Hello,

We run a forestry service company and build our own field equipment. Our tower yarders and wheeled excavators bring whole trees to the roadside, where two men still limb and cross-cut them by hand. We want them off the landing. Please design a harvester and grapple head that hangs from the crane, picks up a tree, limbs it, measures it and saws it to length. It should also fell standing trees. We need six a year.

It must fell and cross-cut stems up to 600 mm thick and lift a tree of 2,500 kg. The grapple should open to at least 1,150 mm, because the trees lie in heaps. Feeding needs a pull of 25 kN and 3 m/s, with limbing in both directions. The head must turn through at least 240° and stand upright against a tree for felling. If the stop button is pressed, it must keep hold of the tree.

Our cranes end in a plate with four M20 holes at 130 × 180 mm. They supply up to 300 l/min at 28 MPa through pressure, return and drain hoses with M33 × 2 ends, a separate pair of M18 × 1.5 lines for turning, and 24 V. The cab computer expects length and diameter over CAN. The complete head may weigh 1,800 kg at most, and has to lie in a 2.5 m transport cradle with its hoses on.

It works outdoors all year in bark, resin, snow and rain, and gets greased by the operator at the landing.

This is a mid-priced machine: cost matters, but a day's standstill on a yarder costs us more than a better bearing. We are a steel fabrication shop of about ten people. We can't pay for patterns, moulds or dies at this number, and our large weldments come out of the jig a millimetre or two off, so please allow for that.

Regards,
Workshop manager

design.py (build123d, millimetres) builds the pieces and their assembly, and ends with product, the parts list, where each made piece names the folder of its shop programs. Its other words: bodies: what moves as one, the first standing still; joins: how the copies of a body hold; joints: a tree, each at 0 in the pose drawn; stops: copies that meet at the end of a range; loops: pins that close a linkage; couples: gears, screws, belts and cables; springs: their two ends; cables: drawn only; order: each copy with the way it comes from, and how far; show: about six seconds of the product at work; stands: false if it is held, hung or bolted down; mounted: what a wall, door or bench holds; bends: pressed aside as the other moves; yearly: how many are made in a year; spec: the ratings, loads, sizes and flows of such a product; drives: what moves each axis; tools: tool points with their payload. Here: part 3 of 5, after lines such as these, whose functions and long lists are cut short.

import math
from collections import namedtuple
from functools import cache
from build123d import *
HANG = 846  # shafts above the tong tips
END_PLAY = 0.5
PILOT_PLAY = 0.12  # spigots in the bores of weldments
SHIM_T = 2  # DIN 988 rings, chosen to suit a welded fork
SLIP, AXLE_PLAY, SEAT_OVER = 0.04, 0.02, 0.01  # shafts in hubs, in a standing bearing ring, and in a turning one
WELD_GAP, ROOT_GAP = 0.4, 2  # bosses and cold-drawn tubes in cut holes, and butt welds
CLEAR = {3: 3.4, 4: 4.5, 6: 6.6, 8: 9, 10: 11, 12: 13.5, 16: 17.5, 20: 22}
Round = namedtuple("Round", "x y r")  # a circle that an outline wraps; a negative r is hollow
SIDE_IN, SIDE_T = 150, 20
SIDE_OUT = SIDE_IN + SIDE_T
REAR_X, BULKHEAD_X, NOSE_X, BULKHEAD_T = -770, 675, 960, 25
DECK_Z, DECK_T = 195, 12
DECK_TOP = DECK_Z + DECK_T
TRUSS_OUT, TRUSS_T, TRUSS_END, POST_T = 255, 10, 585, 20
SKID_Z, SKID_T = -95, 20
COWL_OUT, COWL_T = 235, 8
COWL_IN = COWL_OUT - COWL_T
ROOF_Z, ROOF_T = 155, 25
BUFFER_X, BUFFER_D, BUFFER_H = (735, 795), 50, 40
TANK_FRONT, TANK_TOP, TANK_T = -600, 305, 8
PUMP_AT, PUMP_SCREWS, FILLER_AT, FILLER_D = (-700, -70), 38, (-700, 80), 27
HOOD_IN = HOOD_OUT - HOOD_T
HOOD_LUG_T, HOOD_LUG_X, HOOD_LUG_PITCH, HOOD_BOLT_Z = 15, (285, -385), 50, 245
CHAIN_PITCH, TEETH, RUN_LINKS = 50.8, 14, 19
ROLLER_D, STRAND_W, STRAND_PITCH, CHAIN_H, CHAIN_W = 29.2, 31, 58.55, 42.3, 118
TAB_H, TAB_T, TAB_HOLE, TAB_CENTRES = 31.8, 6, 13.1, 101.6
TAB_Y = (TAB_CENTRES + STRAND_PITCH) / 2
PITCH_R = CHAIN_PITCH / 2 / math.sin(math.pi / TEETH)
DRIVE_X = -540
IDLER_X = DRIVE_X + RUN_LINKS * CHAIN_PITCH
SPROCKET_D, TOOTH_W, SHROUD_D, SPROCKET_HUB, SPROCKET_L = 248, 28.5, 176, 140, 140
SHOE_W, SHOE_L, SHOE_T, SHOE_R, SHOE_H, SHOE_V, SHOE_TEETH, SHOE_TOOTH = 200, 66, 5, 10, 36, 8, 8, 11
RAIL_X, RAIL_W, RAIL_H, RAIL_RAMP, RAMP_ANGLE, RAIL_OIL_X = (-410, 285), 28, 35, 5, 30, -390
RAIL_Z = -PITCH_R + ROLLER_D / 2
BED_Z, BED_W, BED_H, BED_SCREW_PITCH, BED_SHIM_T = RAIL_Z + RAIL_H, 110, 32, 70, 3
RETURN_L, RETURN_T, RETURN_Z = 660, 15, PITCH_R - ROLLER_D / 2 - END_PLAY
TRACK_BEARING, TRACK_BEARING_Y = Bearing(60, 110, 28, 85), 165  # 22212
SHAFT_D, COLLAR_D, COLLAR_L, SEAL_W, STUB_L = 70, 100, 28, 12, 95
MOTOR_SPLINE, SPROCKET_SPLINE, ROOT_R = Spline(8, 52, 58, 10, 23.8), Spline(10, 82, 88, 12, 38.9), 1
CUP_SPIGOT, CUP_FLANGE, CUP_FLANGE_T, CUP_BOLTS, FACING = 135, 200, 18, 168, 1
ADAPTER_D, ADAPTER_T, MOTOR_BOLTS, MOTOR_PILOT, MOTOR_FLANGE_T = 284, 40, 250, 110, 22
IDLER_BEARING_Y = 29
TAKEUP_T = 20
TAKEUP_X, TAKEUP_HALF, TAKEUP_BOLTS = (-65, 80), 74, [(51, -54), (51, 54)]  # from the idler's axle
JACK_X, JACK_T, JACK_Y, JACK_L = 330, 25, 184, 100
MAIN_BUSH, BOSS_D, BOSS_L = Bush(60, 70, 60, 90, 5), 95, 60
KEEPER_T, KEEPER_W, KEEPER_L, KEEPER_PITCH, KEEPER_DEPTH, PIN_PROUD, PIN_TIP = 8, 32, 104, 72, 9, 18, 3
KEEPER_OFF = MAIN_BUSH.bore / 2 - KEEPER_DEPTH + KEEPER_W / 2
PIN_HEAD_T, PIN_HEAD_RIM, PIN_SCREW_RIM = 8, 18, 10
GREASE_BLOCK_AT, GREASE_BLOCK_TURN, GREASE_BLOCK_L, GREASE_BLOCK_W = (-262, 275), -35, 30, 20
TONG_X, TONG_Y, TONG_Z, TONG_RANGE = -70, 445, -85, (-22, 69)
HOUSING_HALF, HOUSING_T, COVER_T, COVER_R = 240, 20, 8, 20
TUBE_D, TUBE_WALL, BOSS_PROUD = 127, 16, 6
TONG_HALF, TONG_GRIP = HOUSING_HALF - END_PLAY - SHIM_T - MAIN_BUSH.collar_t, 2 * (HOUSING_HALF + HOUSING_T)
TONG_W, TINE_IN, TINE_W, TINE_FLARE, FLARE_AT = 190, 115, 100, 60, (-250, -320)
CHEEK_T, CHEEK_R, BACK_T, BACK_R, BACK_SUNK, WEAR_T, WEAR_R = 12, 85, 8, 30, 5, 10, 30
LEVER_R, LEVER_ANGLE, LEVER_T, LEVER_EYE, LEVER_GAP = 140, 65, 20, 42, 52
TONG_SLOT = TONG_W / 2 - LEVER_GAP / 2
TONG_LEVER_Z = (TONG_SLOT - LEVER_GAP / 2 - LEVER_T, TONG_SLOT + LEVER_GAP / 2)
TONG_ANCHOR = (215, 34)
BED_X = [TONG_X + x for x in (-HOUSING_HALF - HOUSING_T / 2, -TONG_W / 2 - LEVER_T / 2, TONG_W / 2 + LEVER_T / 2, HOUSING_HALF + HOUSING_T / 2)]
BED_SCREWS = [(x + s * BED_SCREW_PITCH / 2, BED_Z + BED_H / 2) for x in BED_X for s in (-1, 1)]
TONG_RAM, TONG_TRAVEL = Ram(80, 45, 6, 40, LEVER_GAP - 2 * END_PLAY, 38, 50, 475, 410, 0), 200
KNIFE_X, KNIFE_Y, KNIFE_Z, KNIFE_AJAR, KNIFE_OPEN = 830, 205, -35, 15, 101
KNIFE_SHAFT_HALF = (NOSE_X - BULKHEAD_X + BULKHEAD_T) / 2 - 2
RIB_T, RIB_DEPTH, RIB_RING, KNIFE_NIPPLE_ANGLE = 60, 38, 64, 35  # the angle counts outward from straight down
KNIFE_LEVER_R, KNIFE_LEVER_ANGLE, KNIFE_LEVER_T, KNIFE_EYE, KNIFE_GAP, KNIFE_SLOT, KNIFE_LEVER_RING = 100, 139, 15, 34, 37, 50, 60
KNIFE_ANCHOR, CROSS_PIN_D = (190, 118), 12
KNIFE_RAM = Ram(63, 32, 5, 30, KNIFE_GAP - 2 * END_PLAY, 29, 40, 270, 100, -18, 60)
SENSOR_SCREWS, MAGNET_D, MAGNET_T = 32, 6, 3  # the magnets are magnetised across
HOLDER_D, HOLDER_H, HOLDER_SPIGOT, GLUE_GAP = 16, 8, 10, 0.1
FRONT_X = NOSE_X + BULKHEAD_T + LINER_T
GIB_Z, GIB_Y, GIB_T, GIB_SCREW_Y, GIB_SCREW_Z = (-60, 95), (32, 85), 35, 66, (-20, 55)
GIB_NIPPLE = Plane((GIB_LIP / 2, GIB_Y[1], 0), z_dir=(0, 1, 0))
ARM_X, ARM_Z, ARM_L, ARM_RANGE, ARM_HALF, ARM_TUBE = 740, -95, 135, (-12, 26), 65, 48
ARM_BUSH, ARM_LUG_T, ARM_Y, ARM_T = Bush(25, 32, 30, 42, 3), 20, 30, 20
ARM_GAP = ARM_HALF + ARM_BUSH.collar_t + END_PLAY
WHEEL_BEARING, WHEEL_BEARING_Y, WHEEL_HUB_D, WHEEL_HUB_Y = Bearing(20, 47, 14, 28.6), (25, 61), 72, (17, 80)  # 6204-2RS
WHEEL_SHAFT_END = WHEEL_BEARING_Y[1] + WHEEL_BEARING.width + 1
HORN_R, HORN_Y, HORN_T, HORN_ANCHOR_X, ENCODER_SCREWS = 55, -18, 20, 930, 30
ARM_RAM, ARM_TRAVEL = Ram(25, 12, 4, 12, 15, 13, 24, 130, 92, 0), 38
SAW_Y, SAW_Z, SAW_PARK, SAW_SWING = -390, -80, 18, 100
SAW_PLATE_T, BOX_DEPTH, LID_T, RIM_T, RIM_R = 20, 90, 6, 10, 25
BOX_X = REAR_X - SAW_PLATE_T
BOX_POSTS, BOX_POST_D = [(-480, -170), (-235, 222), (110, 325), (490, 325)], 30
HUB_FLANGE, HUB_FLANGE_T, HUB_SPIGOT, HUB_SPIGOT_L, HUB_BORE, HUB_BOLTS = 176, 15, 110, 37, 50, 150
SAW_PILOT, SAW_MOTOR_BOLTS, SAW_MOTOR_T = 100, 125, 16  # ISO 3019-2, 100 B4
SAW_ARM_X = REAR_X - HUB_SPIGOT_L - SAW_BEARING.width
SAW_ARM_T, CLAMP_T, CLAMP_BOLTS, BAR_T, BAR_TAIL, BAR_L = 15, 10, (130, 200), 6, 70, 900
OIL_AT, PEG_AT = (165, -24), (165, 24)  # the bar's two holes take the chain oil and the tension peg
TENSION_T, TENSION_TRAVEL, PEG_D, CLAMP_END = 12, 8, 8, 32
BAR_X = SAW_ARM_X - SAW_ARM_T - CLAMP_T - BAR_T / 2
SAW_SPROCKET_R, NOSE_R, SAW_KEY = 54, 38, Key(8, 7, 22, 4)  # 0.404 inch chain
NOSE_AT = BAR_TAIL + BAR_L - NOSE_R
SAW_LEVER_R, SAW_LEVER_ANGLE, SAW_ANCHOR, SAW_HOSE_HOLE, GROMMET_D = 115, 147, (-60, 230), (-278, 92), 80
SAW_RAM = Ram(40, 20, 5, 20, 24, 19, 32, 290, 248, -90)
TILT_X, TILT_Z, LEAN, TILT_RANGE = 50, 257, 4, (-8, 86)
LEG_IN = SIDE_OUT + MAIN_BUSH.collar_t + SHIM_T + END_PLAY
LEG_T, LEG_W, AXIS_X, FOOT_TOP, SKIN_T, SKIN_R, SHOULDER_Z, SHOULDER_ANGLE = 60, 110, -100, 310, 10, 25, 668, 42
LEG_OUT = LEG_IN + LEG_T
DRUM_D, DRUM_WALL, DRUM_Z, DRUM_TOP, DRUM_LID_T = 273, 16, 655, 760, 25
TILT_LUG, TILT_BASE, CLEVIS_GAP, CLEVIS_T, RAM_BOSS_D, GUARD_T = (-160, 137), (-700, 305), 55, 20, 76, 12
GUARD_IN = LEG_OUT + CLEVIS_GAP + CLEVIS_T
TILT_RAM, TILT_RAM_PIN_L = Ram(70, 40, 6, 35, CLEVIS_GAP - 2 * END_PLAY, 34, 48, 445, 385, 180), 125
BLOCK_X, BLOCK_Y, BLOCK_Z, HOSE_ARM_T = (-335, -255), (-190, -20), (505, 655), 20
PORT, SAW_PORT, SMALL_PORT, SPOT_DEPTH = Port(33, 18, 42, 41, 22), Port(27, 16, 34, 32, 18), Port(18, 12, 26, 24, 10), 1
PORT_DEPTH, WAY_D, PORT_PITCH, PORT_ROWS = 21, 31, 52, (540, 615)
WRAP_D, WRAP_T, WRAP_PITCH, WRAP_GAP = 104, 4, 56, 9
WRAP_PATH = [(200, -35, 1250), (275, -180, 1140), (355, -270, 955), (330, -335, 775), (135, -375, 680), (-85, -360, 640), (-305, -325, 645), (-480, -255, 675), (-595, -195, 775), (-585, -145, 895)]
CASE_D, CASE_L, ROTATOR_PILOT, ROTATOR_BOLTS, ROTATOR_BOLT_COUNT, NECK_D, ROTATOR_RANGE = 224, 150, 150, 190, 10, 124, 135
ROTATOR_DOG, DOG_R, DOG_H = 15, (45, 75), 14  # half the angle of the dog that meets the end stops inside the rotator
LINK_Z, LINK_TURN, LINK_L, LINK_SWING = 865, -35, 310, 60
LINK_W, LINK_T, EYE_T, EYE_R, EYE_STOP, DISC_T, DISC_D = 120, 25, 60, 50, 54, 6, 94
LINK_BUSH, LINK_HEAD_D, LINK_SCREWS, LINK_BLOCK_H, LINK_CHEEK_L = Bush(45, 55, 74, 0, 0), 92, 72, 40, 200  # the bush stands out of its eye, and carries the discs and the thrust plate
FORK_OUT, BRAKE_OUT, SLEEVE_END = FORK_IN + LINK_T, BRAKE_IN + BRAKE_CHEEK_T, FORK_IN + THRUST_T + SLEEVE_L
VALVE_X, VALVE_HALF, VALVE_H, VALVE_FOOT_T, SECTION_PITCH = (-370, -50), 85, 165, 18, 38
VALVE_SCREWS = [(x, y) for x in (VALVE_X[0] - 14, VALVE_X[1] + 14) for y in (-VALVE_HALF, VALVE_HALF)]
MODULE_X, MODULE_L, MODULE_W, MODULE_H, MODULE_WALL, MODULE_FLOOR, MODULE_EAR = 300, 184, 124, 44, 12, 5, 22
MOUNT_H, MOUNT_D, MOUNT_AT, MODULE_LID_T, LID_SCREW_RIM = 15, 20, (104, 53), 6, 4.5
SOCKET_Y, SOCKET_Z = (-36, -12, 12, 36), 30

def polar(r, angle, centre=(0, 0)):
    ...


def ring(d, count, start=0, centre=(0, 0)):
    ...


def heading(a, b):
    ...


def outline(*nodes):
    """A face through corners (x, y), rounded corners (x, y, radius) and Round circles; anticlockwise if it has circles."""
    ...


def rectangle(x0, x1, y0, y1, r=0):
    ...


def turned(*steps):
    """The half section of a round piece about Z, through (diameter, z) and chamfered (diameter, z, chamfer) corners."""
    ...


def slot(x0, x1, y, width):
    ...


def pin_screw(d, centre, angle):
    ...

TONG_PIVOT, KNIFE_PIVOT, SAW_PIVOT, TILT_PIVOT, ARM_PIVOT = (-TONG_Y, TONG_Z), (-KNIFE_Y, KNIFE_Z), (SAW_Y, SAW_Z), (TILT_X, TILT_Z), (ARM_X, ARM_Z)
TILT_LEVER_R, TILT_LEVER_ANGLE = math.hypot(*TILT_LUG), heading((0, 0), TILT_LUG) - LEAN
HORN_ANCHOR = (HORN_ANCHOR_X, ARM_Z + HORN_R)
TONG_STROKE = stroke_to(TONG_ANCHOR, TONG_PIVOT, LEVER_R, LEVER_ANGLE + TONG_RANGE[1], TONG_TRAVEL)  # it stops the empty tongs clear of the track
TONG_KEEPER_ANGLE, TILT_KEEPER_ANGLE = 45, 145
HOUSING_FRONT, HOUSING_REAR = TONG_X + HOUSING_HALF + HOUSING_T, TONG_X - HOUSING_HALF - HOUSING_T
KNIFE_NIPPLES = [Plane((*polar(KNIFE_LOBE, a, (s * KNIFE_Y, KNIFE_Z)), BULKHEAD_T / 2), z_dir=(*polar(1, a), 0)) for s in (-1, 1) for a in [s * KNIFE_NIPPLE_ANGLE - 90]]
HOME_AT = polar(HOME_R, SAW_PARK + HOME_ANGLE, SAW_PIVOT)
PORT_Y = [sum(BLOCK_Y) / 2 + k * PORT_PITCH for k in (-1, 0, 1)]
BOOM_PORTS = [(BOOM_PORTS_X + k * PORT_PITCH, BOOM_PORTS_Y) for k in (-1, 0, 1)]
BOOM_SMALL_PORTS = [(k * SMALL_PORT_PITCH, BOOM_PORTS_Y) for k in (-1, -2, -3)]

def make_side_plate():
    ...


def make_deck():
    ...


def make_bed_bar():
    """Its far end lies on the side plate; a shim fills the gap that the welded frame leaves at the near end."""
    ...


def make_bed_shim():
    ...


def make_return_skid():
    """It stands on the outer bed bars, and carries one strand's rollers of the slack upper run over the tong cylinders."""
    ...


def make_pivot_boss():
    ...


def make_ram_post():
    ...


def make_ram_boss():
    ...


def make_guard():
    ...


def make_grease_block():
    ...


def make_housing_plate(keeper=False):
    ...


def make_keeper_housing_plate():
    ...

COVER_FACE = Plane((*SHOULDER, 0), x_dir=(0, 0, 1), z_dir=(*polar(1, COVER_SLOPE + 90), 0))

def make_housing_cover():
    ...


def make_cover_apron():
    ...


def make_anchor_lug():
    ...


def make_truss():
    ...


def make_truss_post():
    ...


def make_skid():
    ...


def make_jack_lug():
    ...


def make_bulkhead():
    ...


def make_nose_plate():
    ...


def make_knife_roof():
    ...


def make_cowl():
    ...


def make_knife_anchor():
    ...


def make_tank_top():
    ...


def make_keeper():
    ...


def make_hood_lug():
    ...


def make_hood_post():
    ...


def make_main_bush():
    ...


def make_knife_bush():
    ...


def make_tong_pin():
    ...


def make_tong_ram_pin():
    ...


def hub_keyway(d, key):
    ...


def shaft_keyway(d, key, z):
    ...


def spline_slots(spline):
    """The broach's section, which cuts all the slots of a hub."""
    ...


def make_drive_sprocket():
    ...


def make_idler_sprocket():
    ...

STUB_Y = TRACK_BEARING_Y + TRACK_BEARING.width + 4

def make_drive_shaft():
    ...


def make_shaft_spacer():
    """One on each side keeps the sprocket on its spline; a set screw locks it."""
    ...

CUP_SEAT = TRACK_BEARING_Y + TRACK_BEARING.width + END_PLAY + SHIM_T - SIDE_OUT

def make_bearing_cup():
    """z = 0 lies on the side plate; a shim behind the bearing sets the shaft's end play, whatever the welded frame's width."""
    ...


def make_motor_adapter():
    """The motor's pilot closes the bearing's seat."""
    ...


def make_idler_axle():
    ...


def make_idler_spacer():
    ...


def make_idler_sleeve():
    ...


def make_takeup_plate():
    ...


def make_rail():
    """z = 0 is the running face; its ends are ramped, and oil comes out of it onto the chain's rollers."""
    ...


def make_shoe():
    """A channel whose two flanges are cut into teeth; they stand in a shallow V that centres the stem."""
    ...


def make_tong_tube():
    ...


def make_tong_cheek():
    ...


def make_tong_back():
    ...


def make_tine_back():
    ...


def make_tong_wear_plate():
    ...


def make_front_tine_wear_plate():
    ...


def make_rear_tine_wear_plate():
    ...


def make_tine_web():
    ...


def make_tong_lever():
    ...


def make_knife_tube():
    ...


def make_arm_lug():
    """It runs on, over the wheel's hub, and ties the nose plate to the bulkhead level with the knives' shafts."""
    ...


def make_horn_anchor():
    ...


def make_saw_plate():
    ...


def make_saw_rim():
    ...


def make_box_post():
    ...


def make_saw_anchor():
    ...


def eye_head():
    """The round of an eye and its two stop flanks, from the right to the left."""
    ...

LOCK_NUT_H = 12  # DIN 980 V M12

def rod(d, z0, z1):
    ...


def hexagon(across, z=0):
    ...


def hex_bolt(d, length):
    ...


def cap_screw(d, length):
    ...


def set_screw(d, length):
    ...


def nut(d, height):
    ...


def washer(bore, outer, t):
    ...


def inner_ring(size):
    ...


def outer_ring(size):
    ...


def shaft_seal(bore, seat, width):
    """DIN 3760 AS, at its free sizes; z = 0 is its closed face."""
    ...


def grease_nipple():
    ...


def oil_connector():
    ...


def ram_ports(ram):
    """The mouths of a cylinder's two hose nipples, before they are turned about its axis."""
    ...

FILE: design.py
def ram_barrel(ram, stroke):
    """A double-acting cylinder along +X from its base eye, with a transfer pipe and a port block."""
    outer, gland, travel = ram.bore + 2 * ram.wall, ram.length - 0.5 * ram.bore, stroke[1] - stroke[0]
    floor = gland - travel - 0.45 * ram.bore
    (first, mouth, _), (second, _, _) = ram_ports(ram)
    nipple = 0.12 * ram.bore + 8
    with BuildPart() as part:
        extrude(outline(Round(0, 0, ram.eye), (ram.neck + 1, -ram.eye * 0.8), (ram.neck + 1, ram.eye * 0.8)), ram.width / 2, both=True)
        revolve(Rot(Y=90) * turned((0, ram.neck), (outer, ram.neck, 3), (outer, ram.length, 3), (0, ram.length)), Axis.X)
        with Locations(Rot(X=ram.port_turn)):
            with Locations(((first + second) / 2, (mouth - 12) / 2, 0)):
                Box(second - first + nipple + 6, mouth - 12, nipple + 8)
            with Locations(*(Plane((x, mouth - 6, 0), z_dir=(0, 1, 0)) for x in (first, second))):
                Cylinder(nipple / 2, 12)
        with Locations(Rot(X=ram.port_turn + ram.pipe_turn) * Pos((ram.neck + ram.length) / 2, outer / 2 + nipple / 4, 0) * Rot(Y=90)):
            Cylinder(nipple / 3, ram.length - ram.neck - 20)
        revolve(Rot(Y=90) * turned((0, floor), (ram.bore, floor), (ram.bore, gland), (ram.rod + 0.1, gland), (ram.rod + 0.1, ram.length), (0, ram.length)), Axis.X, mode=Mode.SUBTRACT)
        Hole(ram.pin / 2, ram.width)
    return part.part


def ram_rod(ram, stroke):
    """Rod eye at the origin, the piston toward -X."""
    face = ram.length - 0.5 * ram.bore - stroke[1]
    back, piston = face - 0.45 * ram.bore, ram.bore - 0.1
    with BuildPart() as part:
        extrude(outline(Round(0, 0, ram.eye), (-ram.neck, ram.rod / 2 + 2), (-ram.neck, -ram.rod / 2 - 2)), ram.width / 2, both=True)
        revolve(Rot(Y=90) * turned((0, back), (piston, back), (piston, face), (ram.rod, face), (ram.rod, 1 - ram.neck), (0, 1 - ram.neck)), Axis.X)
        Hole(ram.pin / 2, ram.width)
    return part.part


def chain_pins():
    half = RUN_LINKS * CHAIN_PITCH / 2
    upper = [(k * CHAIN_PITCH - half, PITCH_R) for k in range(RUN_LINKS)] + [polar(PITCH_R, 90 - 360 * k / TEETH, (half, 0)) for k in range(TEETH // 2)]
    return upper + [(-x, -y) for x, y in upper]


def tab_planes():
    """On the tabs of each outer link, facing outward."""
    pins = chain_pins()
    return [Plane((*polar(TAB_H, heading(a, b) + 90, ((a[0] + b[0]) / 2, (a[1] + b[1]) / 2)), 0), x_dir=(*polar(1, heading(a, b)), 0), z_dir=(*polar(1, heading(a, b) + 90), 0))
            for a, b in zip(pins[::2], pins[1::2])]


def track_chain():
    pins, flank = chain_pins(), (STRAND_PITCH + STRAND_W) / 2
    outer, tab_end = CHAIN_W / 2 - TAB_T, TAB_Y + 18
    with BuildSketch() as band:
        for a, b in zip(pins, pins[1:] + pins[:1]):
            with Locations(Pos((a[0] + b[0]) / 2, (a[1] + b[1]) / 2) * Rot(Z=heading(a, b))):
                Rectangle(CHAIN_PITCH, CHAIN_H - 8)
        with Locations(*pins):
            Circle(CHAIN_H / 2)
    with BuildPart() as part:
        extrude(band.sketch, (STRAND_PITCH - STRAND_W) / 2, both=True)
        for z in (-CHAIN_W / 2, flank):
            extrude(Pos(Z=z) * band.sketch, CHAIN_W / 2 - flank, dir=(0, 0, 1))
        with Locations(*pins):
            Cylinder(ROLLER_D / 2, 2 * flank + 2)
        with Locations(*tab_planes()):
            with Locations((0, 0, -TAB_T / 2)), GridLocations(0, tab_end + outer, 1, 2):
                Box(44, tab_end - outer, TAB_T)
            with Locations((0, 0, -TAB_H / 2)), GridLocations(0, CHAIN_W / 2 + outer, 1, 2):
                Box(44, TAB_T, TAB_H - 2)
            with GridLocations(0, 2 * TAB_Y, 1, 2):
                Hole(TAB_HOLE / 2, TAB_T)
    return part.part


FEED_PORTS, FEED_DRAIN = [(x, -135, 55) for x in (-26, 26)], (0, -125, 90)


def feed_motor():
    """z = 0 lies on the adapter."""
    pilot = TRACK_BEARING_Y + TRACK_BEARING.width - SIDE_OUT - ADAPTER_T
    with BuildPart() as part:
        revolve(turned((98, pilot), (MOTOR_PILOT - SLIP, pilot, 1), (MOTOR_PILOT - SLIP, 0), (ADAPTER_D, 0), (ADAPTER_D, MOTOR_FLANGE_T, 2), (216, MOTOR_FLANGE_T), (216, 175, 10), (160, 175), (160, 225, 8),
                       (0, 225), (0, 150), (170, 150), (170, 30), (90.2, 30), (90.2, 0), (98, 0)))
        with PolarLocations(MOTOR_BOLTS / 2, 6):
            Hole(CLEAR[16] / 2)
        with Locations(*(Plane((x, y + 18, z), z_dir=(0, 1, 0)) for x, y, z in FEED_PORTS)):
            Cylinder(18, 36)
        with Locations(Plane(FEED_DRAIN, z_dir=(0, 1, 0))):
            Cylinder(9, 20, align=(Align.CENTER, Align.CENTER, Align.MIN))
    return part.part


def feed_rotor():
    floor = STUB_Y + STUB_L + 3 - SIDE_OUT - ADAPTER_T
    with BuildPart() as part:
        revolve(turned((MOTOR_SPLINE.bore, -3, 1), (90, -3), (90, 30.1), (169.8, 30.1), (169.8, 149.9), (0, 149.9), (0, floor), (MOTOR_SPLINE.bore, floor)))
        extrude(Pos(Z=-3) * outline(*spline_slots(MOTOR_SPLINE)), floor + 3, mode=Mode.SUBTRACT)
    return part.part


SAW_MOTOR_BEND = Pos(0, 0, 90) * Rot(X=-25)
SAW_MOTOR_PORTS = [SAW_MOTOR_BEND * Pos(x, 56, 132) * Rot(X=-90) for x in (-28, 28)]
SAW_MOTOR_DRAIN = SAW_MOTOR_BEND * Pos(0, 44, 85) * Rot(Z=-45) * Pos(Y=34)
SAW_SHAFT_END = BAR_X - 5 - (REAR_X + HUB_FLANGE_T)


def saw_motor():
    """A bent-axis motor; z = 0 lies on the hub."""
    with BuildPart() as part:
        extrude(rectangle(-59, 59, -59, 59, 14), SAW_MOTOR_T)
        revolve(turned((0, -8), (SAW_PILOT - SLIP, -8, 1), (SAW_PILOT - SLIP, 0), (104, 0), (104, 95), (0, 95)))
        with Locations(SAW_MOTOR_BEND):
            Sphere(60)
            with Locations((0, 0, 55)):
                Cylinder(56, 110)
            with Locations((0, 0, 132)):
                Box(112, 112, 46)
        with Locations(*SAW_MOTOR_PORTS):
            Hole(SAW_PORT.thread / 2, SAW_PORT.stud + 3)
        with Locations(SAW_MOTOR_DRAIN * Pos(0, -17, 0) * Rot(X=90)):
            Cylinder(9, 34)
        revolve(turned((0, -8), (35.2, -8), (35.2, 20), (70, 20), (70, 80), (0, 80)), mode=Mode.SUBTRACT)
        with PolarLocations(SAW_MOTOR_BOLTS / 2, 4, 45):
            Hole(CLEAR[10] / 2, SAW_MOTOR_T)
    return part.part


def saw_motor_shaft():
    end = SAW_SHAFT_END
    with BuildPart() as part:
        revolve(turned((0, end + 20), (8, end + 20), (8, end), (25, end, 1), (25, end + 25), (35, end + 25), (35, 20.1), (69.8, 20.1), (69.8, 79.9), (0, 79.9)))
        extrude(shaft_keyway(25, SAW_KEY, end + 13), SAW_KEY.height, mode=Mode.SUBTRACT)
    return part.part


def saw_sprocket():
    """A rim sprocket; its teeth lie inside the rim."""
    with BuildPart() as part:
        revolve(turned((25, -6), (2 * SAW_SPROCKET_R, -6, 1), (2 * SAW_SPROCKET_R, 6, 1), (42, 6), (42, 20), (25, 20)))
        extrude(hub_keyway(25, SAW_KEY), 20, both=True, mode=Mode.SUBTRACT)
    return part.part


def bar_line(gap=0):
    return outline(Round(0, 0, SAW_SPROCKET_R + gap), Round(NOSE_AT, 0, NOSE_R + gap))


def saw_bar():
    with BuildPart() as part:
        extrude(bar_line(-0.1), BAR_T / 2, both=True)
        extrude(rectangle(-100, BAR_TAIL, -100, 100), BAR_T, both=True, mode=Mode.SUBTRACT)
        with Locations((NOSE_AT, 0)):
            Cylinder(NOSE_R + 1, 2.2, mode=Mode.SUBTRACT)
            Cylinder(12, 2.2)
        extrude(slot(CLAMP_BOLTS[0] - TENSION_TRAVEL, CLAMP_BOLTS[1] + TENSION_TRAVEL, 0, CLEAR[12]), BAR_T, both=True, mode=Mode.SUBTRACT)
        with Locations(OIL_AT, PEG_AT):
            Hole((PEG_D + WELD_GAP) / 2)
    return part.part


def saw_chain():
    lean = math.degrees(math.asin((SAW_SPROCKET_R - NOSE_R) / NOSE_AT))
    cutter = outline((0, 7), (18, 7), (18, 13), (4, 11))
    with BuildPart() as part:
        extrude(bar_line(8), 4, both=True)
        extrude(bar_line(), 4, both=True, mode=Mode.SUBTRACT)
        extrude([Rot(Z=-lean) * Pos(10 + 41 * k, SAW_SPROCKET_R) * cutter for k in range(22)]
                + [Rot(Z=180 + lean) * Pos(-30 - 41 * k, SAW_SPROCKET_R) * cutter for k in range(22)], 4, both=True)
    return part.part


def dog_track(half, play=0):
    """A sector under the rotator's rotor; z = 0 is the rotor's underside."""
    section = Plane.XZ * rectangle(DOG_R[0] - play, DOG_R[1] + play, -DOG_H - play, 1)
    with BuildPart() as sector:
        revolve(Rot(Z=-half) * section, Axis.Z, 2 * half)
    return sector.part


def rotator_case():
    """z = 0 lies under the drum's lid."""
    pilot, groove = ROTATOR_PILOT - PILOT_PLAY, Pos(Z=-120) * dog_track(ROTATOR_RANGE + ROTATOR_DOG, 1)
    with BuildPart() as part:
        revolve(turned((0, -CASE_L), (CASE_D - 50, -CASE_L), (CASE_D, 25 - CASE_L), (CASE_D, 0, 2), (pilot, 0), (pilot, 23, 1), (NECK_D + 0.2, 23), (NECK_D + 0.2, -40), (170, -40), (170, -120), (0, -120)))
        add(groove, mode=Mode.SUBTRACT)
        with PolarLocations(ROTATOR_BOLTS / 2, ROTATOR_BOLT_COUNT):
            Hole(16 / 2, 30)
    return part.part


ROTATOR_PORTS = [Rot(Z=a) * Pos(NECK_D / 2 - 2, 0, -80) * Rot(Y=90) * Rot(Z=90) for a in (125, 175)]


def rotator_shaft():
    """z = 0 is the link's pin, which lies along X."""
    lid, neck = DRUM_TOP - DRUM_LID_T - LINK_Z, -LINK_W / 2 - 4
    dog = Pos(Z=lid - 119.9) * Rot(Z=-LINK_TURN) * dog_track(ROTATOR_DOG)
    with BuildPart() as part:
        revolve(turned((0, lid - 119.9), (169.8, lid - 119.9), (169.8, lid - 40.1), (NECK_D, lid - 40.1), (NECK_D, neck, 3), (0, neck)))
        add(dog)
        extrude(Plane.YZ * outline((50, neck), *eye_head(), (-50, neck)), EYE_T / 2, both=True)
        with Locations(*(p * Pos(Z=2) for p in ROTATOR_PORTS)):
            CounterBoreHole(18 / 2, 28 / 2, 2, 20)
        with Locations(Plane.YZ):
            Hole(LINK_BUSH.outer / 2)
    return part.part


TAIL_L, SMALL_TAIL_L, SWEPT_END = 90, 60, (0, 55, 190)


def stud(port, height):
    """ISO 9974-2: the thread, and the collar that holds the profile ring."""
    return turned((0, -port.stud), (port.thread, -port.stud, 1), (port.thread, 0), (port.spot - 2, 0), (port.spot - 2, height), (0, height))


def hose_tail(port, ferrule, length):
    """A stud coupling, and on it the hose's swivel nut and ferrule."""
    with BuildPart() as part:
        revolve(stud(port, 4))
        extrude(hexagon(port.across, 4), 0.12 * length)
        extrude(hexagon(port.across, 0.22 * length), 0.2 * length)
        revolve(turned((0, 0), (port.thread, 0), (port.thread, length / 2), (ferrule, length / 2, 2), (ferrule, length, 2), (0, length)))
        Hole(port.bore / 2)
    return part.part


def swept_tail():
    """A swivel tail whose steel tube rises toward the hose loop."""
    _, rise, end = SWEPT_END
    with BuildPart() as part:
        revolve(stud(PORT, 4))
        extrude(hexagon(PORT.across, 4), 16)
        with BuildLine(Plane.YZ) as path:
            FilletPolyline((0, 20), (0, 45), (rise, 100), (rise, end - 55), radius=45)
        with BuildSketch(Plane.XY.offset(20)):
            Circle(15)
            Circle(PORT.bore / 2, mode=Mode.SUBTRACT)
        sweep(path=path.line)
        with Locations((0, rise, end - 28)):
            Cylinder(22, 56)
            Hole(PORT.bore / 2, 28)
        Hole(PORT.bore / 2, 20)
    return part.part


BENT_KNEE, BENT_L = 30, 58
BENT_END = Pos(Z=BENT_KNEE) * Rot(Y=45) * Pos(Z=BENT_L)


def bent_tail():
    with BuildPart() as part:
        revolve(stud(SAW_PORT, 3))
        extrude(hexagon(SAW_PORT.across, 3), 14)
        with BuildLine(Plane.XZ) as path:
            FilletPolyline((0, 17), (0, BENT_KNEE), polar(BENT_L - 36, 45, (0, BENT_KNEE)), radius=28)
        with BuildSketch(Plane.XY.offset(17)):
            Circle(12.5)
            Circle(SAW_PORT.bore / 2, mode=Mode.SUBTRACT)
        sweep(path=path.line)
        with Locations(BENT_END * Pos(Z=-18.5)):
            Cylinder(17, 37)
            Hole(SAW_PORT.bore / 2 - 0.5, 18.5)
        Hole(SAW_PORT.bore / 2, 17)
    return part.part


def port_plug():
    with BuildPart() as part:
        revolve(stud(PORT, 7))
        extrude(hexagon(17, 7), -10, mode=Mode.SUBTRACT)
    return part.part


@cache
def wrap_stations(count):
    """Evenly spaced frames along the hose loop, which don't twist about it."""
    path, across, frames = Edge.make_spline([Vector(p) for p in WRAP_PATH]), Vector(0, 1, 0), []
    for k in range(count + 1):
        way = path.tangent_at(k / count)
        across = (across - way * across.dot(way)).normalized()
        frames.append(Plane(path.position_at(k / count), across, way))
    return frames


def hose_guard():
    """A plastic band wound round the bundle."""
    turns, steps = round(Edge.make_spline([Vector(p) for p in WRAP_PATH]).length / WRAP_PITCH), 12
    frames, wide = wrap_stations((turns + 1) * steps), round(steps * (1 - WRAP_GAP / WRAP_PITCH))
    rails = [Edge.make_spline([frames[k + shift].from_local_coords((*polar(r, 360 * k / steps), 0)) for k in range(turns * steps + 1)], parameters=list(range(turns * steps + 1)))
             for r, shift in ((WRAP_D / 2, 0), (WRAP_D / 2, wide), (WRAP_D / 2 - WRAP_T, wide), (WRAP_D / 2 - WRAP_T, 0))]
    sides = [Face.make_surface_from_curves(a, b) for a, b in zip(rails, rails[1:] + rails[:1])]
    ends = [Face.make_surface_from_curves(Edge.make_line(rails[0] @ u, rails[1] @ u), Edge.make_line(rails[3] @ u, rails[2] @ u)) for u in (0, 1)]
    with BuildPart() as part:
        add(Solid(Shell(sides + ends)).fix())
    return part.part


VALVE_SECTIONS = [VALVE_X[0] + 27 + k * SECTION_PITCH for k in range(8)]
# each section's swivel elbows: where they stand across it, their height, their turn outward from +X, and the hose's diameter
ELBOWS = {"feed": ((20, 60), 26, 170, 32), "saw": ((-20, -60), 26, 175, 28), "saw swing": ((-22, -60), 60, 160, 12), "tilt": ((-60, -22, 22, 60), 20, 125, 15),
          "tongs": ((-60, -22, 22, 60), 42, 125, 16), "measuring": ((-60, -22), 42, 50, 10), "knives": ((-60, -22, 22, 60), 20, 52, 14)}
ELBOW_L, INLET_L, INLET_Z, INLET_RISE = 24, 60, 60, 25
VALVE_PORTS = {name: [Pos(x, y, VALVE_H + rise) * Rot(Z=math.copysign(turn, y)) * Pos(X=ELBOW_L) * Rot(Y=90) for y in ys] for x, (name, (ys, rise, turn, _)) in zip(VALVE_SECTIONS, ELBOWS.items())}
VALVE_DRAINS = {name: Pos(VALVE_X[0] - 12, y, VALVE_H - 12) * Rot(Y=-90) for name, y in (("feed", 48), ("saw", -48))}
VALVE_INLETS = [Pos(VALVE_X[0] + 10, k * PORT_PITCH, INLET_Z) * Rot(Y=INLET_RISE - 90) * Pos(Z=INLET_L) for k in (-1, 0, 1)]
VALVE_PLUG, ACCUMULATOR_AT, PRESSURE_AT = (VALVE_X[1] + 20, 0, 36), (VALVE_SECTIONS[7] + 10, -16, VALVE_H), (VALVE_SECTIONS[7] + 12, 30, VALVE_H)
GRIP_PORTS = [Plane((VALVE_X[1], y, VALVE_H - 22), z_dir=(1, 0, 0)) for y in (-48, 48)]
BEHIND = (Align.CENTER, Align.CENTER, Align.MAX)


def valve_block():
    """Seven sections with a coil at each end of their spools, and an eighth with the two pressure valves and the tilt's float valve; z = 0 is the deck."""
    x0, x1 = VALVE_X
    with BuildPart() as part:
        extrude(rectangle(x0 - 28, x1 + 28, -VALVE_HALF - 14, VALVE_HALF + 14, 8), VALVE_FOOT_T)
        extrude(rectangle(x0, x1, -VALVE_HALF, VALVE_HALF), VALVE_H)
        with Locations(*(Plane((x, 0, 125), z_dir=(0, 1, 0)) for x in VALVE_SECTIONS)):
            Cylinder(17, 250)
        with Locations(Plane((VALVE_SECTIONS[7], 125, 85), z_dir=(0, 1, 0))):
            Cylinder(17, 40, align=BEHIND)
        for x, (name, (ys, rise, _, d)) in zip(VALVE_SECTIONS, ELBOWS.items()):
            with Locations(*((x, y, VALVE_H + rise + d / 2 + 3) for y in ys)):
                Cylinder(d / 2 + 3, rise + d / 2 + 3, align=BEHIND)
            with Locations(*VALVE_PORTS[name]):
                Cylinder(d / 2 + 1, ELBOW_L, align=BEHIND)
        with Locations(*VALVE_DRAINS.values()):
            Cylinder(8, 12, align=BEHIND)
        with Locations(*VALVE_INLETS):
            Cylinder(21, INLET_L, align=BEHIND)
        with Locations((VALVE_PLUG[0] - 10, *VALVE_PLUG[1:])):
            Box(20, 50, 30)
        with Locations(*VALVE_SCREWS):
            Hole(CLEAR[12] / 2, VALVE_FOOT_T)
        with Locations(ACCUMULATOR_AT, PRESSURE_AT, *GRIP_PORTS):
            Hole(18 / 2, 18)
    return part.part


def accumulator(neck, d, length):
    with BuildPart() as part:
        extrude(hexagon(32), 14)
        revolve(turned((0, -14), (18, -14, 1), (18, 0), (28, 0), (28, neck), (d, neck + 20), (d, length - 30), (24, length - 10), (24, length), (0, length)))
    return part.part


def screwed_sensor(d, length, tail):
    """A threaded body with a hexagon at z = 0 and an M12 plug above it."""
    with BuildPart() as part:
        extrude(hexagon(d + 4), 6)
        revolve(turned((0, -length), (d, -length, 1), (d, 0), (15, 0), (15, tail, 1), (0, tail)))
    return part.part


def angle_sensor():
    with BuildPart() as part:
        extrude(outline(Round(0, 0, 19), Round(SENSOR_SCREWS, 0, 6), Round(0, 0, 19), Round(-SENSOR_SCREWS, 0, 6)), 6)
        revolve(turned((0, 0), (36, 0), (36, 16, 2), (14, 16), (14, 28), (0, 28)))
        revolve(rod(HOLDER_D + 6, 0, HOLDER_H - 1), mode=Mode.SUBTRACT)
        with GridLocations(2 * SENSOR_SCREWS, 0, 2, 1):
            Hole(CLEAR[4] / 2)
    return part.part


ENCODER_PLUG = Rot(Z=225) * Pos(36, 0, 18) * Rot(Y=90)


def length_encoder():
    """Its spigot holds the wheel's bearings."""
    spigot, d = WHEEL_BEARING_Y[1] + WHEEL_BEARING.width - WHEEL_HUB_Y[1], WHEEL_BEARING.outer - 0.1
    room = WHEEL_SHAFT_END + HOLDER_H + 1 - WHEEL_HUB_Y[1]
    with BuildPart() as part:
        revolve(turned((0, room), (40, room), (40, spigot), (d, spigot, 0.5), (d, 0), (WHEEL_HUB_D, 0), (WHEEL_HUB_D, 5), (48, 5), (48, 27, 1), (0, 27)))
        with Locations(ENCODER_PLUG):
            Cylinder(7, 16, align=(Align.CENTER, Align.CENTER, Align.MAX))
        with GridLocations(2 * ENCODER_SCREWS, 0, 2, 1):
            Hole(CLEAR[4] / 2)
    return part.part


def rubber_mount(d, height, thread, below, above=0):
    with BuildPart() as part:
        revolve(rod(thread, -below, height + above))
        revolve(turned((0, 0), (d, 0), (d, height, d / 20), (0, height)))
    return part.part


PUMP_OUTLETS, PUMP_H = [Rot(Z=a) * Pos(36, 0, 40) * Rot(Y=90) for a in (-50, -15, 40)], 76


def oil_pump():
    with BuildPart() as part:
        extrude(rectangle(-25, 25, -PUMP_SCREWS - 12, PUMP_SCREWS + 12, 10), 8)
        revolve(turned((0, -80), (20, -80), (20, 0), (48, 0), (48, 62, 3), (14, 62), (14, PUMP_H), (0, PUMP_H)))
        with Locations(*PUMP_OUTLETS):
            Cylinder(5, 15, align=(Align.CENTER, Align.CENTER, Align.MAX))
        with GridLocations(0, 2 * PUMP_SCREWS, 1, 2):
            Hole(CLEAR[8] / 2)
    return part.part


# Places

X, Y, Z = Vector(1, 0, 0), Vector(0, 1, 0), Vector(0, 0, 1)
HEAD = Pos(Z=HANG)


def aim(point, axis, across=None):
    """A piece's Z along axis, and its X along across."""
    return Plane(origin=point, x_dir=across, z_dir=axis).location


def side(y, x=0, z=0):
    """For a plate drawn in X and Z; its thickness runs from y toward the near side."""
    return aim((x, y, z), -Y, X)


def cross(x, y=0, z=0):
    """For a plate drawn in Y and Z; its thickness runs from x forward."""
    return aim((x, y, z), X, Y)


def both_sides(inner, t, x=0):
    return [side(-inner, x), side(inner + t, x)]


def outward(x, y, z, across=X):
    """On the near and the far side, pointing away from the middle; a negative y points toward it."""
    return [aim((x, s * abs(y), z), Y * s * math.copysign(1, y), across) for s in (-1, 1)]


def half_turn(x):
    return Pos(X=x) * Rot(Z=180) * Pos(X=-x)


def each(frames, places):
    return [frame * place for frame in frames for place in places]


def spots(points, z=0):
    return [Pos(*p, z) for p in points]


def ends(half):
    """At both ends of a tube, pointing inward."""
    return [Pos(Z=-half), Pos(Z=half) * Rot(X=180)]


def ram_places(base, tip):
    way = (Vector(tip) - Vector(base)).normalized()
    return [aim(p, way.cross(Z), way) for p in (base, tip)]


def copies(places, piece):
    return [HEAD * place * piece for place in places]


TONG_SIDES, KNIFE_SIDES = [Pos(), half_turn(TONG_X)], [Pos(), half_turn(KNIFE_X)]
TONGS, KNIVES = each(TONG_SIDES, [cross(TONG_X, *TONG_PIVOT)]), each(KNIFE_SIDES, [cross(KNIFE_X, *KNIFE_PIVOT)])
KNIFE_LEVER_Z = (KNIFE_SLOT - KNIFE_GAP / 2 - KNIFE_LEVER_T, KNIFE_SLOT + KNIFE_GAP / 2)
TINE_Z = TINE_IN + TINE_W / 2
BRACKET = Pos(TILT_X, 0, TILT_Z) * Rot(Y=LEAN)
LEGS, ROTATOR = [BRACKET * half_turn(AXIS_X), BRACKET], BRACKET * Pos(X=AXIS_X)
LINK = ROTATOR * Pos(Z=LINK_Z) * Rot(Z=LINK_TURN)
FORKS = [LINK, LINK * Pos(Z=LINK_L) * Rot(Z=90)]
BOOM = LINK * Pos(Z=LINK_L + EYE_STOP + LINK_BLOCK_H)
CHAIN = side(0, (DRIVE_X + IDLER_X) / 2)
SHOES = [CHAIN * plane.location for plane in tab_planes()]
DRIVE, IDLER = aim((DRIVE_X, 0, 0), Y, X), aim((IDLER_X, 0, 0), Y, X)
CUP, ADAPTER = outward(DRIVE_X, SIDE_OUT, 0)
COLLARS = outward(DRIVE_X, SPROCKET_L / 2, 0, -Z)
TAKEUP_SEATS = [aim((IDLER_X + x, s * (SIDE_OUT + TAKEUP_T), z), Y * s, X) for s in (-1, 1) for x, z in TAKEUP_BOLTS]

RAIL_INLETS = [Pos(RAIL_OIL_X, s * STRAND_PITCH / 2, BED_Z) for s in (-1, 1)]
FEED_MOTOR = ADAPTER * Pos(Z=ADAPTER_T)
TRACK_BEARINGS = outward(DRIVE_X, TRACK_BEARING_Y, 0) + outward(IDLER_X, IDLER_BEARING_Y, 0)
WHEEL, WHEEL_BEARINGS = aim((ARM_X + ARM_L, 0, ARM_Z), Y, X), [Pos(Z=y) for y in WHEEL_BEARING_Y]
ENCODER, ANGLE_SENSORS = WHEEL * Pos(Z=WHEEL_HUB_Y[1]), [aim((BULKHEAD_X, y, KNIFE_Z), -X, Z) for y in (-KNIFE_Y, KNIFE_Y)]
HOLDERS = [aim((KNIFE_X - KNIFE_SHAFT_HALF, y, KNIFE_Z), -X) for y in (-KNIFE_Y, KNIFE_Y)] + [WHEEL * Pos(Z=WHEEL_SHAFT_END)]
SAW_HUB, SAW_MOTOR = aim((REAR_X, *SAW_PIVOT), -X, Y), cross(REAR_X + HUB_FLANGE_T, *SAW_PIVOT)
BAR = cross(0, *SAW_PIVOT) * Rot(Z=SAW_PARK)
SAW_RAM_X, ARM_RAM_Y = SAW_ARM_X - SAW_ARM_T - END_PLAY - SAW_RAM.width / 2, HORN_Y - HORN_T - END_PLAY - ARM_RAM.width / 2
GIBS = [Pos(FRONT_X, 0, sum(GIB_Z) / 2) * Rot(X=a) for a in (180, 0)]
VALVE, MODULE, PUMP = Pos(Z=DECK_TOP), Pos(MODULE_X, 0, DECK_TOP + MOUNT_H), Pos(*PUMP_AT, TANK_TOP)
SOCKETS = [MODULE * aim((s * MODULE_L / 2, y, SOCKET_Z), X * s) for s in (-1, 1) for y in SOCKET_Y]
LOWER_TAILS, UPPER_TAILS = ([BRACKET * aim((BLOCK_X[0] + SPOT_DEPTH, y, z), -X, -Y) for y in PORT_Y] for z in PORT_ROWS)
BOOM_TAILS, BOOM_SMALL_TAILS = ([BOOM * aim((*p, SPOT_DEPTH), -Z) for p in ports] for ports in (BOOM_PORTS, BOOM_SMALL_PORTS[1:]))
SUPPLY_SOCKET = BOOM * aim((*BOOM_SMALL_PORTS[0], 0), -Z)
HOME_SWITCH = aim((REAR_X, *HOME_AT), X)

TONG_LEVER_PIN, KNIFE_LEVER_PIN = polar(LEVER_R, LEVER_ANGLE, TONG_PIVOT), polar(KNIFE_LEVER_R, KNIFE_LEVER_ANGLE, KNIFE_PIVOT)
TILT_LEVER_PIN, SAW_LEVER_PIN = polar(TILT_LEVER_R, TILT_LEVER_ANGLE, TILT_PIVOT), polar(SAW_LEVER_R, SAW_PARK + SAW_LEVER_ANGLE, SAW_PIVOT)
TONG_RAMS = [each([s], ram_places((TONG_X + TONG_SLOT, *TONG_ANCHOR), (TONG_X + TONG_SLOT, *TONG_LEVER_PIN))) for s in TONG_SIDES]
KNIFE_RAMS = [each([s], ram_places((KNIFE_X + KNIFE_SLOT, *KNIFE_ANCHOR), (KNIFE_X + KNIFE_SLOT, *KNIFE_LEVER_PIN))) for s in KNIFE_SIDES]
TILT_RAMS = [ram_places(*((x, s * (LEG_OUT + CLEVIS_GAP / 2), z) for x, z in (TILT_BASE, TILT_LEVER_PIN))) for s in (-1, 1)]
SAW_RAMS = [ram_places((SAW_RAM_X, *SAW_ANCHOR), (SAW_RAM_X, *SAW_LEVER_PIN))]
ARM_RAMS = [ram_places(*((x, ARM_RAM_Y, ARM_Z + HORN_R) for x in (HORN_ANCHOR_X, ARM_X)))]

TONG_PINS = each(TONG_SIDES, [aim((HOUSING_REAR, *TONG_PIVOT), -X, (0, *polar(1, TONG_KEEPER_ANGLE)))])
TILT_PIN, IDLER_AXLE = BRACKET * side(-LEG_OUT) * Rot(Z=TILT_KEEPER_ANGLE), side(-SIDE_OUT - TAKEUP_T, IDLER_X) * Rot(Z=180)
NIPPLES = [pin * end for pins, grip in ((TONG_PINS, TONG_GRIP), ([TILT_PIN], 2 * LEG_OUT)) for pin in pins for end in (Pos(Z=PIN_PROUD), Pos(Z=-grip - PIN_TIP) * Rot(X=180))]
OIL_INLET = BAR * Pos(*OIL_AT, SAW_ARM_X) * Rot(Z=60)
TENSION_X = BAR_X - BAR_T / 2 - TENSION_T
KEEPERS = each([*TONG_PINS, TILT_PIN, IDLER_AXLE], [Pos(X=KEEPER_OFF)])
TONG_RAM_PINS = each(TONG_SIDES, [cross(TONG_X + TONG_LEVER_Z[1] + LEVER_T, *p) * Rot(Z=a) for p, a in ((TONG_ANCHOR, 90), (TONG_LEVER_PIN, LEVER_ANGLE + 180))])
KNIFE_RAM_PINS = each(KNIFE_SIDES, [cross(KNIFE_X + KNIFE_LEVER_Z[0], *p) * Rot(Z=a) * Rot(X=180) for p, a in ((KNIFE_ANCHOR, 135), (KNIFE_LEVER_PIN, KNIFE_LEVER_ANGLE + 180))])
TILT_RAM_PINS = outward(TILT_BASE[0], GUARD_IN + GUARD_T, TILT_BASE[1]) + each([BRACKET], outward(TILT_LUG[0], GUARD_IN, TILT_LUG[1], (0.5, 0, math.sin(math.radians(60)))))
ARM_PIN = side(-ARM_GAP - ARM_LUG_T, *ARM_PIVOT) * Rot(Z=140)
LINK_PINS = each(FORKS, [cross(FORK_OUT)])
NIPPLES += each([cross(BULKHEAD_X), cross(NOSE_X)], [plane.location for plane in KNIFE_NIPPLES]) + each([ARM_PIN, *LINK_PINS], [Pos(Z=PIN_HEAD_T)])
NIPPLES += each(GIBS, [GIB_NIPPLE.location]) + each([*TONG_RAM_PINS[:1], *TONG_RAM_PINS[2:], *KNIFE_RAM_PINS, *TILT_RAM_PINS], [Pos(Z=PIN_HEAD_T)])
# the near tong's lever pin is greased from a block on the guard, through a hose
GREASE_BLOCK = side(-GUARD_IN - GUARD_T, *GREASE_BLOCK_AT) * Rot(Z=GREASE_BLOCK_TURN)
GREASE_BLOCK_OUT, GREASE_ELBOW = GREASE_BLOCK * aim((GREASE_BLOCK_L / 2, 0, GREASE_BLOCK_W / 2), X), TONG_RAM_PINS[1] * Pos(Z=PIN_HEAD_T) * Rot(Z=120)
NIPPLES += [GREASE_BLOCK * aim((-GREASE_BLOCK_L / 2, 0, GREASE_BLOCK_W / 2), -X)]
PIN_SCREWS = [pin * Pos(*pin_screw(d, (0, 0), 0), PIN_HEAD_T)
              for pins, d in ((TONG_RAM_PINS, TONG_RAM.pin), (KNIFE_RAM_PINS, KNIFE_RAM.pin), (TILT_RAM_PINS, TILT_RAM.pin), ([ARM_PIN], ARM_BUSH.bore)) for pin in pins]

if __name__ == "__main__":
    assembly = Compound(children=[
        # frame
        *copies(both_sides(SIDE_IN, SIDE_T), make_side_plate()),  # Side plate
        HEAD * Pos(Z=DECK_Z) * make_deck(),  # Deck-1
        *copies(outward(TILT_X, -SIDE_OUT, TILT_Z), make_pivot_boss()),  # Tilt boss
        *copies(outward(TILT_BASE[0], SIDE_IN, TILT_BASE[1]), make_ram_post()),  # Cylinder post
        *copies(outward(TILT_BASE[0], GUARD_IN - CLEVIS_T, TILT_BASE[1]), make_ram_boss()),  # Cylinder boss
        *copies(both_sides(GUARD_IN, GUARD_T), make_guard()),  # Guard
        HEAD * GREASE_BLOCK * make_grease_block(),  # Grease block-1
        *copies(each(TONG_SIDES, [cross(HOUSING_FRONT - HOUSING_T)]), make_housing_plate()),  # Housing plate
        *copies(each(TONG_SIDES, [cross(HOUSING_REAR)]), make_keeper_housing_plate()),  # Keeper housing plate
        *copies(each(TONG_SIDES, [cross(TONG_X)]), make_housing_cover()),  # Housing cover
        *copies(each(TONG_SIDES, [cross(TONG_X) * COVER_FACE.location]), make_cover_apron()),  # Cover apron
        *copies(each(TONG_SIDES, [cross(TONG_X + z) for z in TONG_LEVER_Z]), make_anchor_lug()),  # Anchor lug
        *copies(both_sides(TRUSS_OUT - TRUSS_T, TRUSS_T), make_truss()),  # Truss
        *copies(each([half_turn(TRUSS_END + POST_T / 2), Pos()], [cross(TRUSS_END)]), make_truss_post()),  # Truss post
        *copies([Pos(Z=SKID_Z + SKID_T) * Rot(X=180), Pos(Z=SKID_Z)], make_skid()),  # Skid
        *copies(each([half_turn(JACK_X + JACK_T / 2), Pos()], [cross(JACK_X)]), make_jack_lug()),  # Jack lug
        HEAD * cross(BULKHEAD_X) * make_bulkhead(),  # Bulkhead-1
        HEAD * cross(NOSE_X) * make_nose_plate(),  # Nose plate-1
        HEAD * Pos(Z=ROOF_Z) * make_knife_roof(),  # Knife roof-1
        *copies(both_sides(COWL_IN, COWL_T), make_cowl()),  # Cowl
        *copies(each(KNIFE_SIDES, [cross(KNIFE_X + z) for z in KNIFE_LEVER_Z]), make_knife_anchor()),  # Knife anchor
        *copies([side(y, *ARM_PIVOT) for y in (-ARM_GAP, ARM_GAP + ARM_LUG_T)], make_arm_lug()),  # Arm lug
        HEAD * side(HORN_Y, *HORN_ANCHOR) * make_horn_anchor(),  # Horn anchor-1
        HEAD * side(0) * make_tank_top(),  # Tank top-1
        *copies([p for x in HOOD_LUG_X for p in both_sides(HOOD_IN - HOOD_LUG_T, HOOD_LUG_T, x)], make_hood_lug()),  # Hood lug
        *copies(both_sides(HOOD_IN - HOOD_LUG_T, HOOD_LUG_T), make_hood_post()),  # Hood post
        HEAD * cross(BOX_X) * make_saw_plate(),  # Saw plate-1
        HEAD * cross(BOX_X - BOX_DEPTH) * make_saw_rim(),  # Saw rim-1
        *copies([aim((BOX_X, *p), -X) for p in BOX_POSTS], make_box_post()),  # Box post
        HEAD * aim((BOX_X, *SAW_ANCHOR), -X) * make_saw_anchor(),  # Saw anchor-1
        *copies(outward(TILT_X, -SIDE_OUT, TILT_Z) + each(TONGS, ends(TONG_HALF)), make_main_bush()),  # Main bush
        *copies([aim((x, s * KNIFE_Y, KNIFE_Z), way, (0, *polar(1, s * KNIFE_NIPPLE_ANGLE - 90))) for x, way in ((BULKHEAD_X + BULKHEAD_T, -X), (NOSE_X, X)) for s in (-1, 1)], make_knife_bush()),  # Knife bush
        *copies([Pos(x, 0, ROOF_Z + ROOF_T) for x in BUFFER_X], rubber_mount(BUFFER_D, BUFFER_H, 10, 18)),  # Tilt buffer
        # feed track
        *copies([Pos(x, 0, BED_Z) for x in BED_X], make_bed_bar()),  # Bed bar
        *copies([side(BED_SHIM_T - SIDE_IN, x, BED_Z + BED_H / 2) for x in BED_X], make_bed_shim()),  # Bed shim
        *copies(both_sides((STRAND_PITCH - RETURN_T) / 2, RETURN_T, TONG_X), make_return_skid()),  # Return skid
        *copies([p for row in zip(*(outward(x, SIDE_OUT, z) for x, z in BED_SCREWS)) for p in row], cap_screw(16, 50)),  # Bed screw
        *copies([Pos(0, y * STRAND_PITCH / 2, RAIL_Z) for y in (-1, 1)], make_rail()),  # Rail
        *copies([Pos(x, y * STRAND_PITCH / 2, BED_Z + BED_H) for y in (-1, 1) for x in BED_X], cap_screw(10, 50)),  # Rail screw
        *copies([*RAIL_INLETS, GREASE_BLOCK_OUT], oil_connector()),  # Oil connector
        HEAD * DRIVE * make_drive_shaft(),  # Drive shaft-1
        HEAD * DRIVE * make_drive_sprocket(),  # Drive sprocket-1
        *copies(COLLARS, make_shaft_spacer()),  # Shaft collar
        *copies(each(COLLARS, [aim((SHAFT_D / 2 + 16, 0, COLLAR_L / 2), X)]), set_screw(12, 16)),  # Collar screw
        *copies(TRACK_BEARINGS, inner_ring(TRACK_BEARING)),  # Track bearing inner
        *copies(TRACK_BEARINGS, outer_ring(TRACK_BEARING)),  # Track bearing outer
        *copies(outward(DRIVE_X, TRACK_BEARING_Y - SEAL_W, 0) + outward(IDLER_X, -SPROCKET_L / 2 + 0.5, 0), shaft_seal(SHAFT_D, TRACK_BEARING.outer, SEAL_W)),  # Shaft seal
        HEAD * CUP * make_bearing_cup(),  # Bearing cup-1
        HEAD * CUP * Pos(Z=CUP_SEAT - SHIM_T) * washer(90, TRACK_BEARING.outer - 0.2, SHIM_T),  # Cup shim-1
        *copies(each([CUP], spots(ring(CUP_BOLTS, 6), CUP_FLANGE_T)), hex_bolt(16, 35)),  # Cup bolt
        HEAD * ADAPTER * make_motor_adapter(),  # Motor adapter-1
        *copies(each([ADAPTER], spots(ring(CUP_BOLTS, 6), ADAPTER_T - 18)), cap_screw(16, 40)),  # Adapter screw
        HEAD * FEED_MOTOR * feed_motor(),  # Feed motor-1
        HEAD * FEED_MOTOR * feed_rotor(),  # Feed motor rotor-1
        *copies(each([FEED_MOTOR], spots(ring(MOTOR_BOLTS, 6), MOTOR_FLANGE_T)), cap_screw(16, 50)),  # Feed motor screw
        HEAD * IDLER * make_idler_sprocket(),  # Idler sprocket-1
        HEAD * IDLER_AXLE * make_idler_axle(),  # Idler axle-1
        *copies(outward(IDLER_X, END_PLAY - SIDE_OUT, 0), make_idler_spacer()),  # Idler spacer
        HEAD * IDLER * Pos(Z=-IDLER_BEARING_Y) * make_idler_sleeve(),  # Idler sleeve-1
        *copies(both_sides(SIDE_OUT, TAKEUP_T, IDLER_X), make_takeup_plate()),  # Take-up plate
        *copies(TAKEUP_SEATS, washer(13, 24, 2.5)),  # Take-up washer
        *copies(each(TAKEUP_SEATS, [Pos(Z=2.5)]), hex_bolt(12, 40)),  # Take-up bolt
        *copies([aim((IDLER_X + TAKEUP_X[0] - JACK_L, y, 0), -X, Z) for y in (-JACK_Y, JACK_Y)], hex_bolt(16, JACK_L)),  # Jack screw
        *copies([aim((JACK_X, y, 0), -X, Z) for y in (-JACK_Y, JACK_Y)], nut(16, 14.8)),  # Jack nut
        HEAD * CHAIN * track_chain(),  # Track chain-1
        *copies(SHOES, make_shoe()),  # Track shoe
        *copies(each(SHOES, spots([(0, -TAB_Y), (0, TAB_Y)], SHOE_T)), hex_bolt(12, 30)),  # Shoe bolt
        *copies(each(SHOES, spots([(0, -TAB_Y), (0, TAB_Y)], -TAB_T - LOCK_NUT_H)), nut(12, LOCK_NUT_H)),  # Shoe nut
        # tongs
        *copies(TONGS, make_tong_tube()),  # Tong tube
        *copies(each(TONGS, ends(TONG_HALF)), make_pivot_boss()),  # Pivot boss
        *copies([TONGS[0] * Pos(Z=z) for z in (-TONG_W / 2, TONG_W / 2 - CHEEK_T)] + [TONGS[1] * Pos(Z=s * TINE_Z + z) for s in (-1, 1) for z in (-TINE_W / 2, TINE_W / 2 - CHEEK_T)], make_tong_cheek()),  # Tong cheek
        HEAD * TONGS[0] * make_tong_back(),  # Tong back-1
        HEAD * TONGS[0] * make_tong_wear_plate(),  # Tong wear plate-1
        *copies([TONGS[1] * Pos(Z=s * TINE_Z) for s in (-1, 1)], make_tine_back()),  # Tine back
        HEAD * TONGS[1] * Pos(Z=-TINE_Z) * make_front_tine_wear_plate(),  # Front tine wear plate-1
        HEAD * TONGS[1] * Pos(Z=TINE_Z) * make_rear_tine_wear_plate(),  # Rear tine wear plate-1
        HEAD * TONGS[1] * aim((CHEEK_T / 2, -TUBE_D / 2, 0), -X, Z) * make_tine_web(),  # Tine web-1
        *copies(each(TONGS, [Pos(Z=z) * Rot(Z=LEVER_ANGLE) for z in TONG_LEVER_Z]), make_tong_lever()),  # Tong lever
        *copies(TONG_PINS, make_tong_pin()),  # Tong pin
        *copies(each(TONGS, ends(HOUSING_HALF)) + outward(TILT_X, -LEG_IN, TILT_Z), washer(MAIN_BUSH.bore + 0.1, 75, SHIM_T)),  # Main shim
        *copies(NIPPLES, grease_nipple()),  # Nipple
        *copies(KEEPERS, make_keeper()),  # Keeper
        *copies(each(KEEPERS, spots([(0, -KEEPER_PITCH / 2), (0, KEEPER_PITCH / 2)], KEEPER_T)), hex_bolt(12, 25)),  # Keeper bolt
        *copies([r[0] for r in TONG_RAMS], ram_barrel(TONG_RAM, TONG_STROKE)),  # Tong cylinder
        *copies([r[1] for r in TONG_RAMS], ram_rod(TONG_RAM, TONG_STROKE)),  # Tong piston rod
        *copies(TONG_RAM_PINS, make_tong_ram_pin()),  # Tong cylinder pin
        *copies(PIN_SCREWS, hex_bolt(8, 20)),  # Pin screw
        # knives
        *copies(KNIVES, make_knife_tube()),  # Knife tube
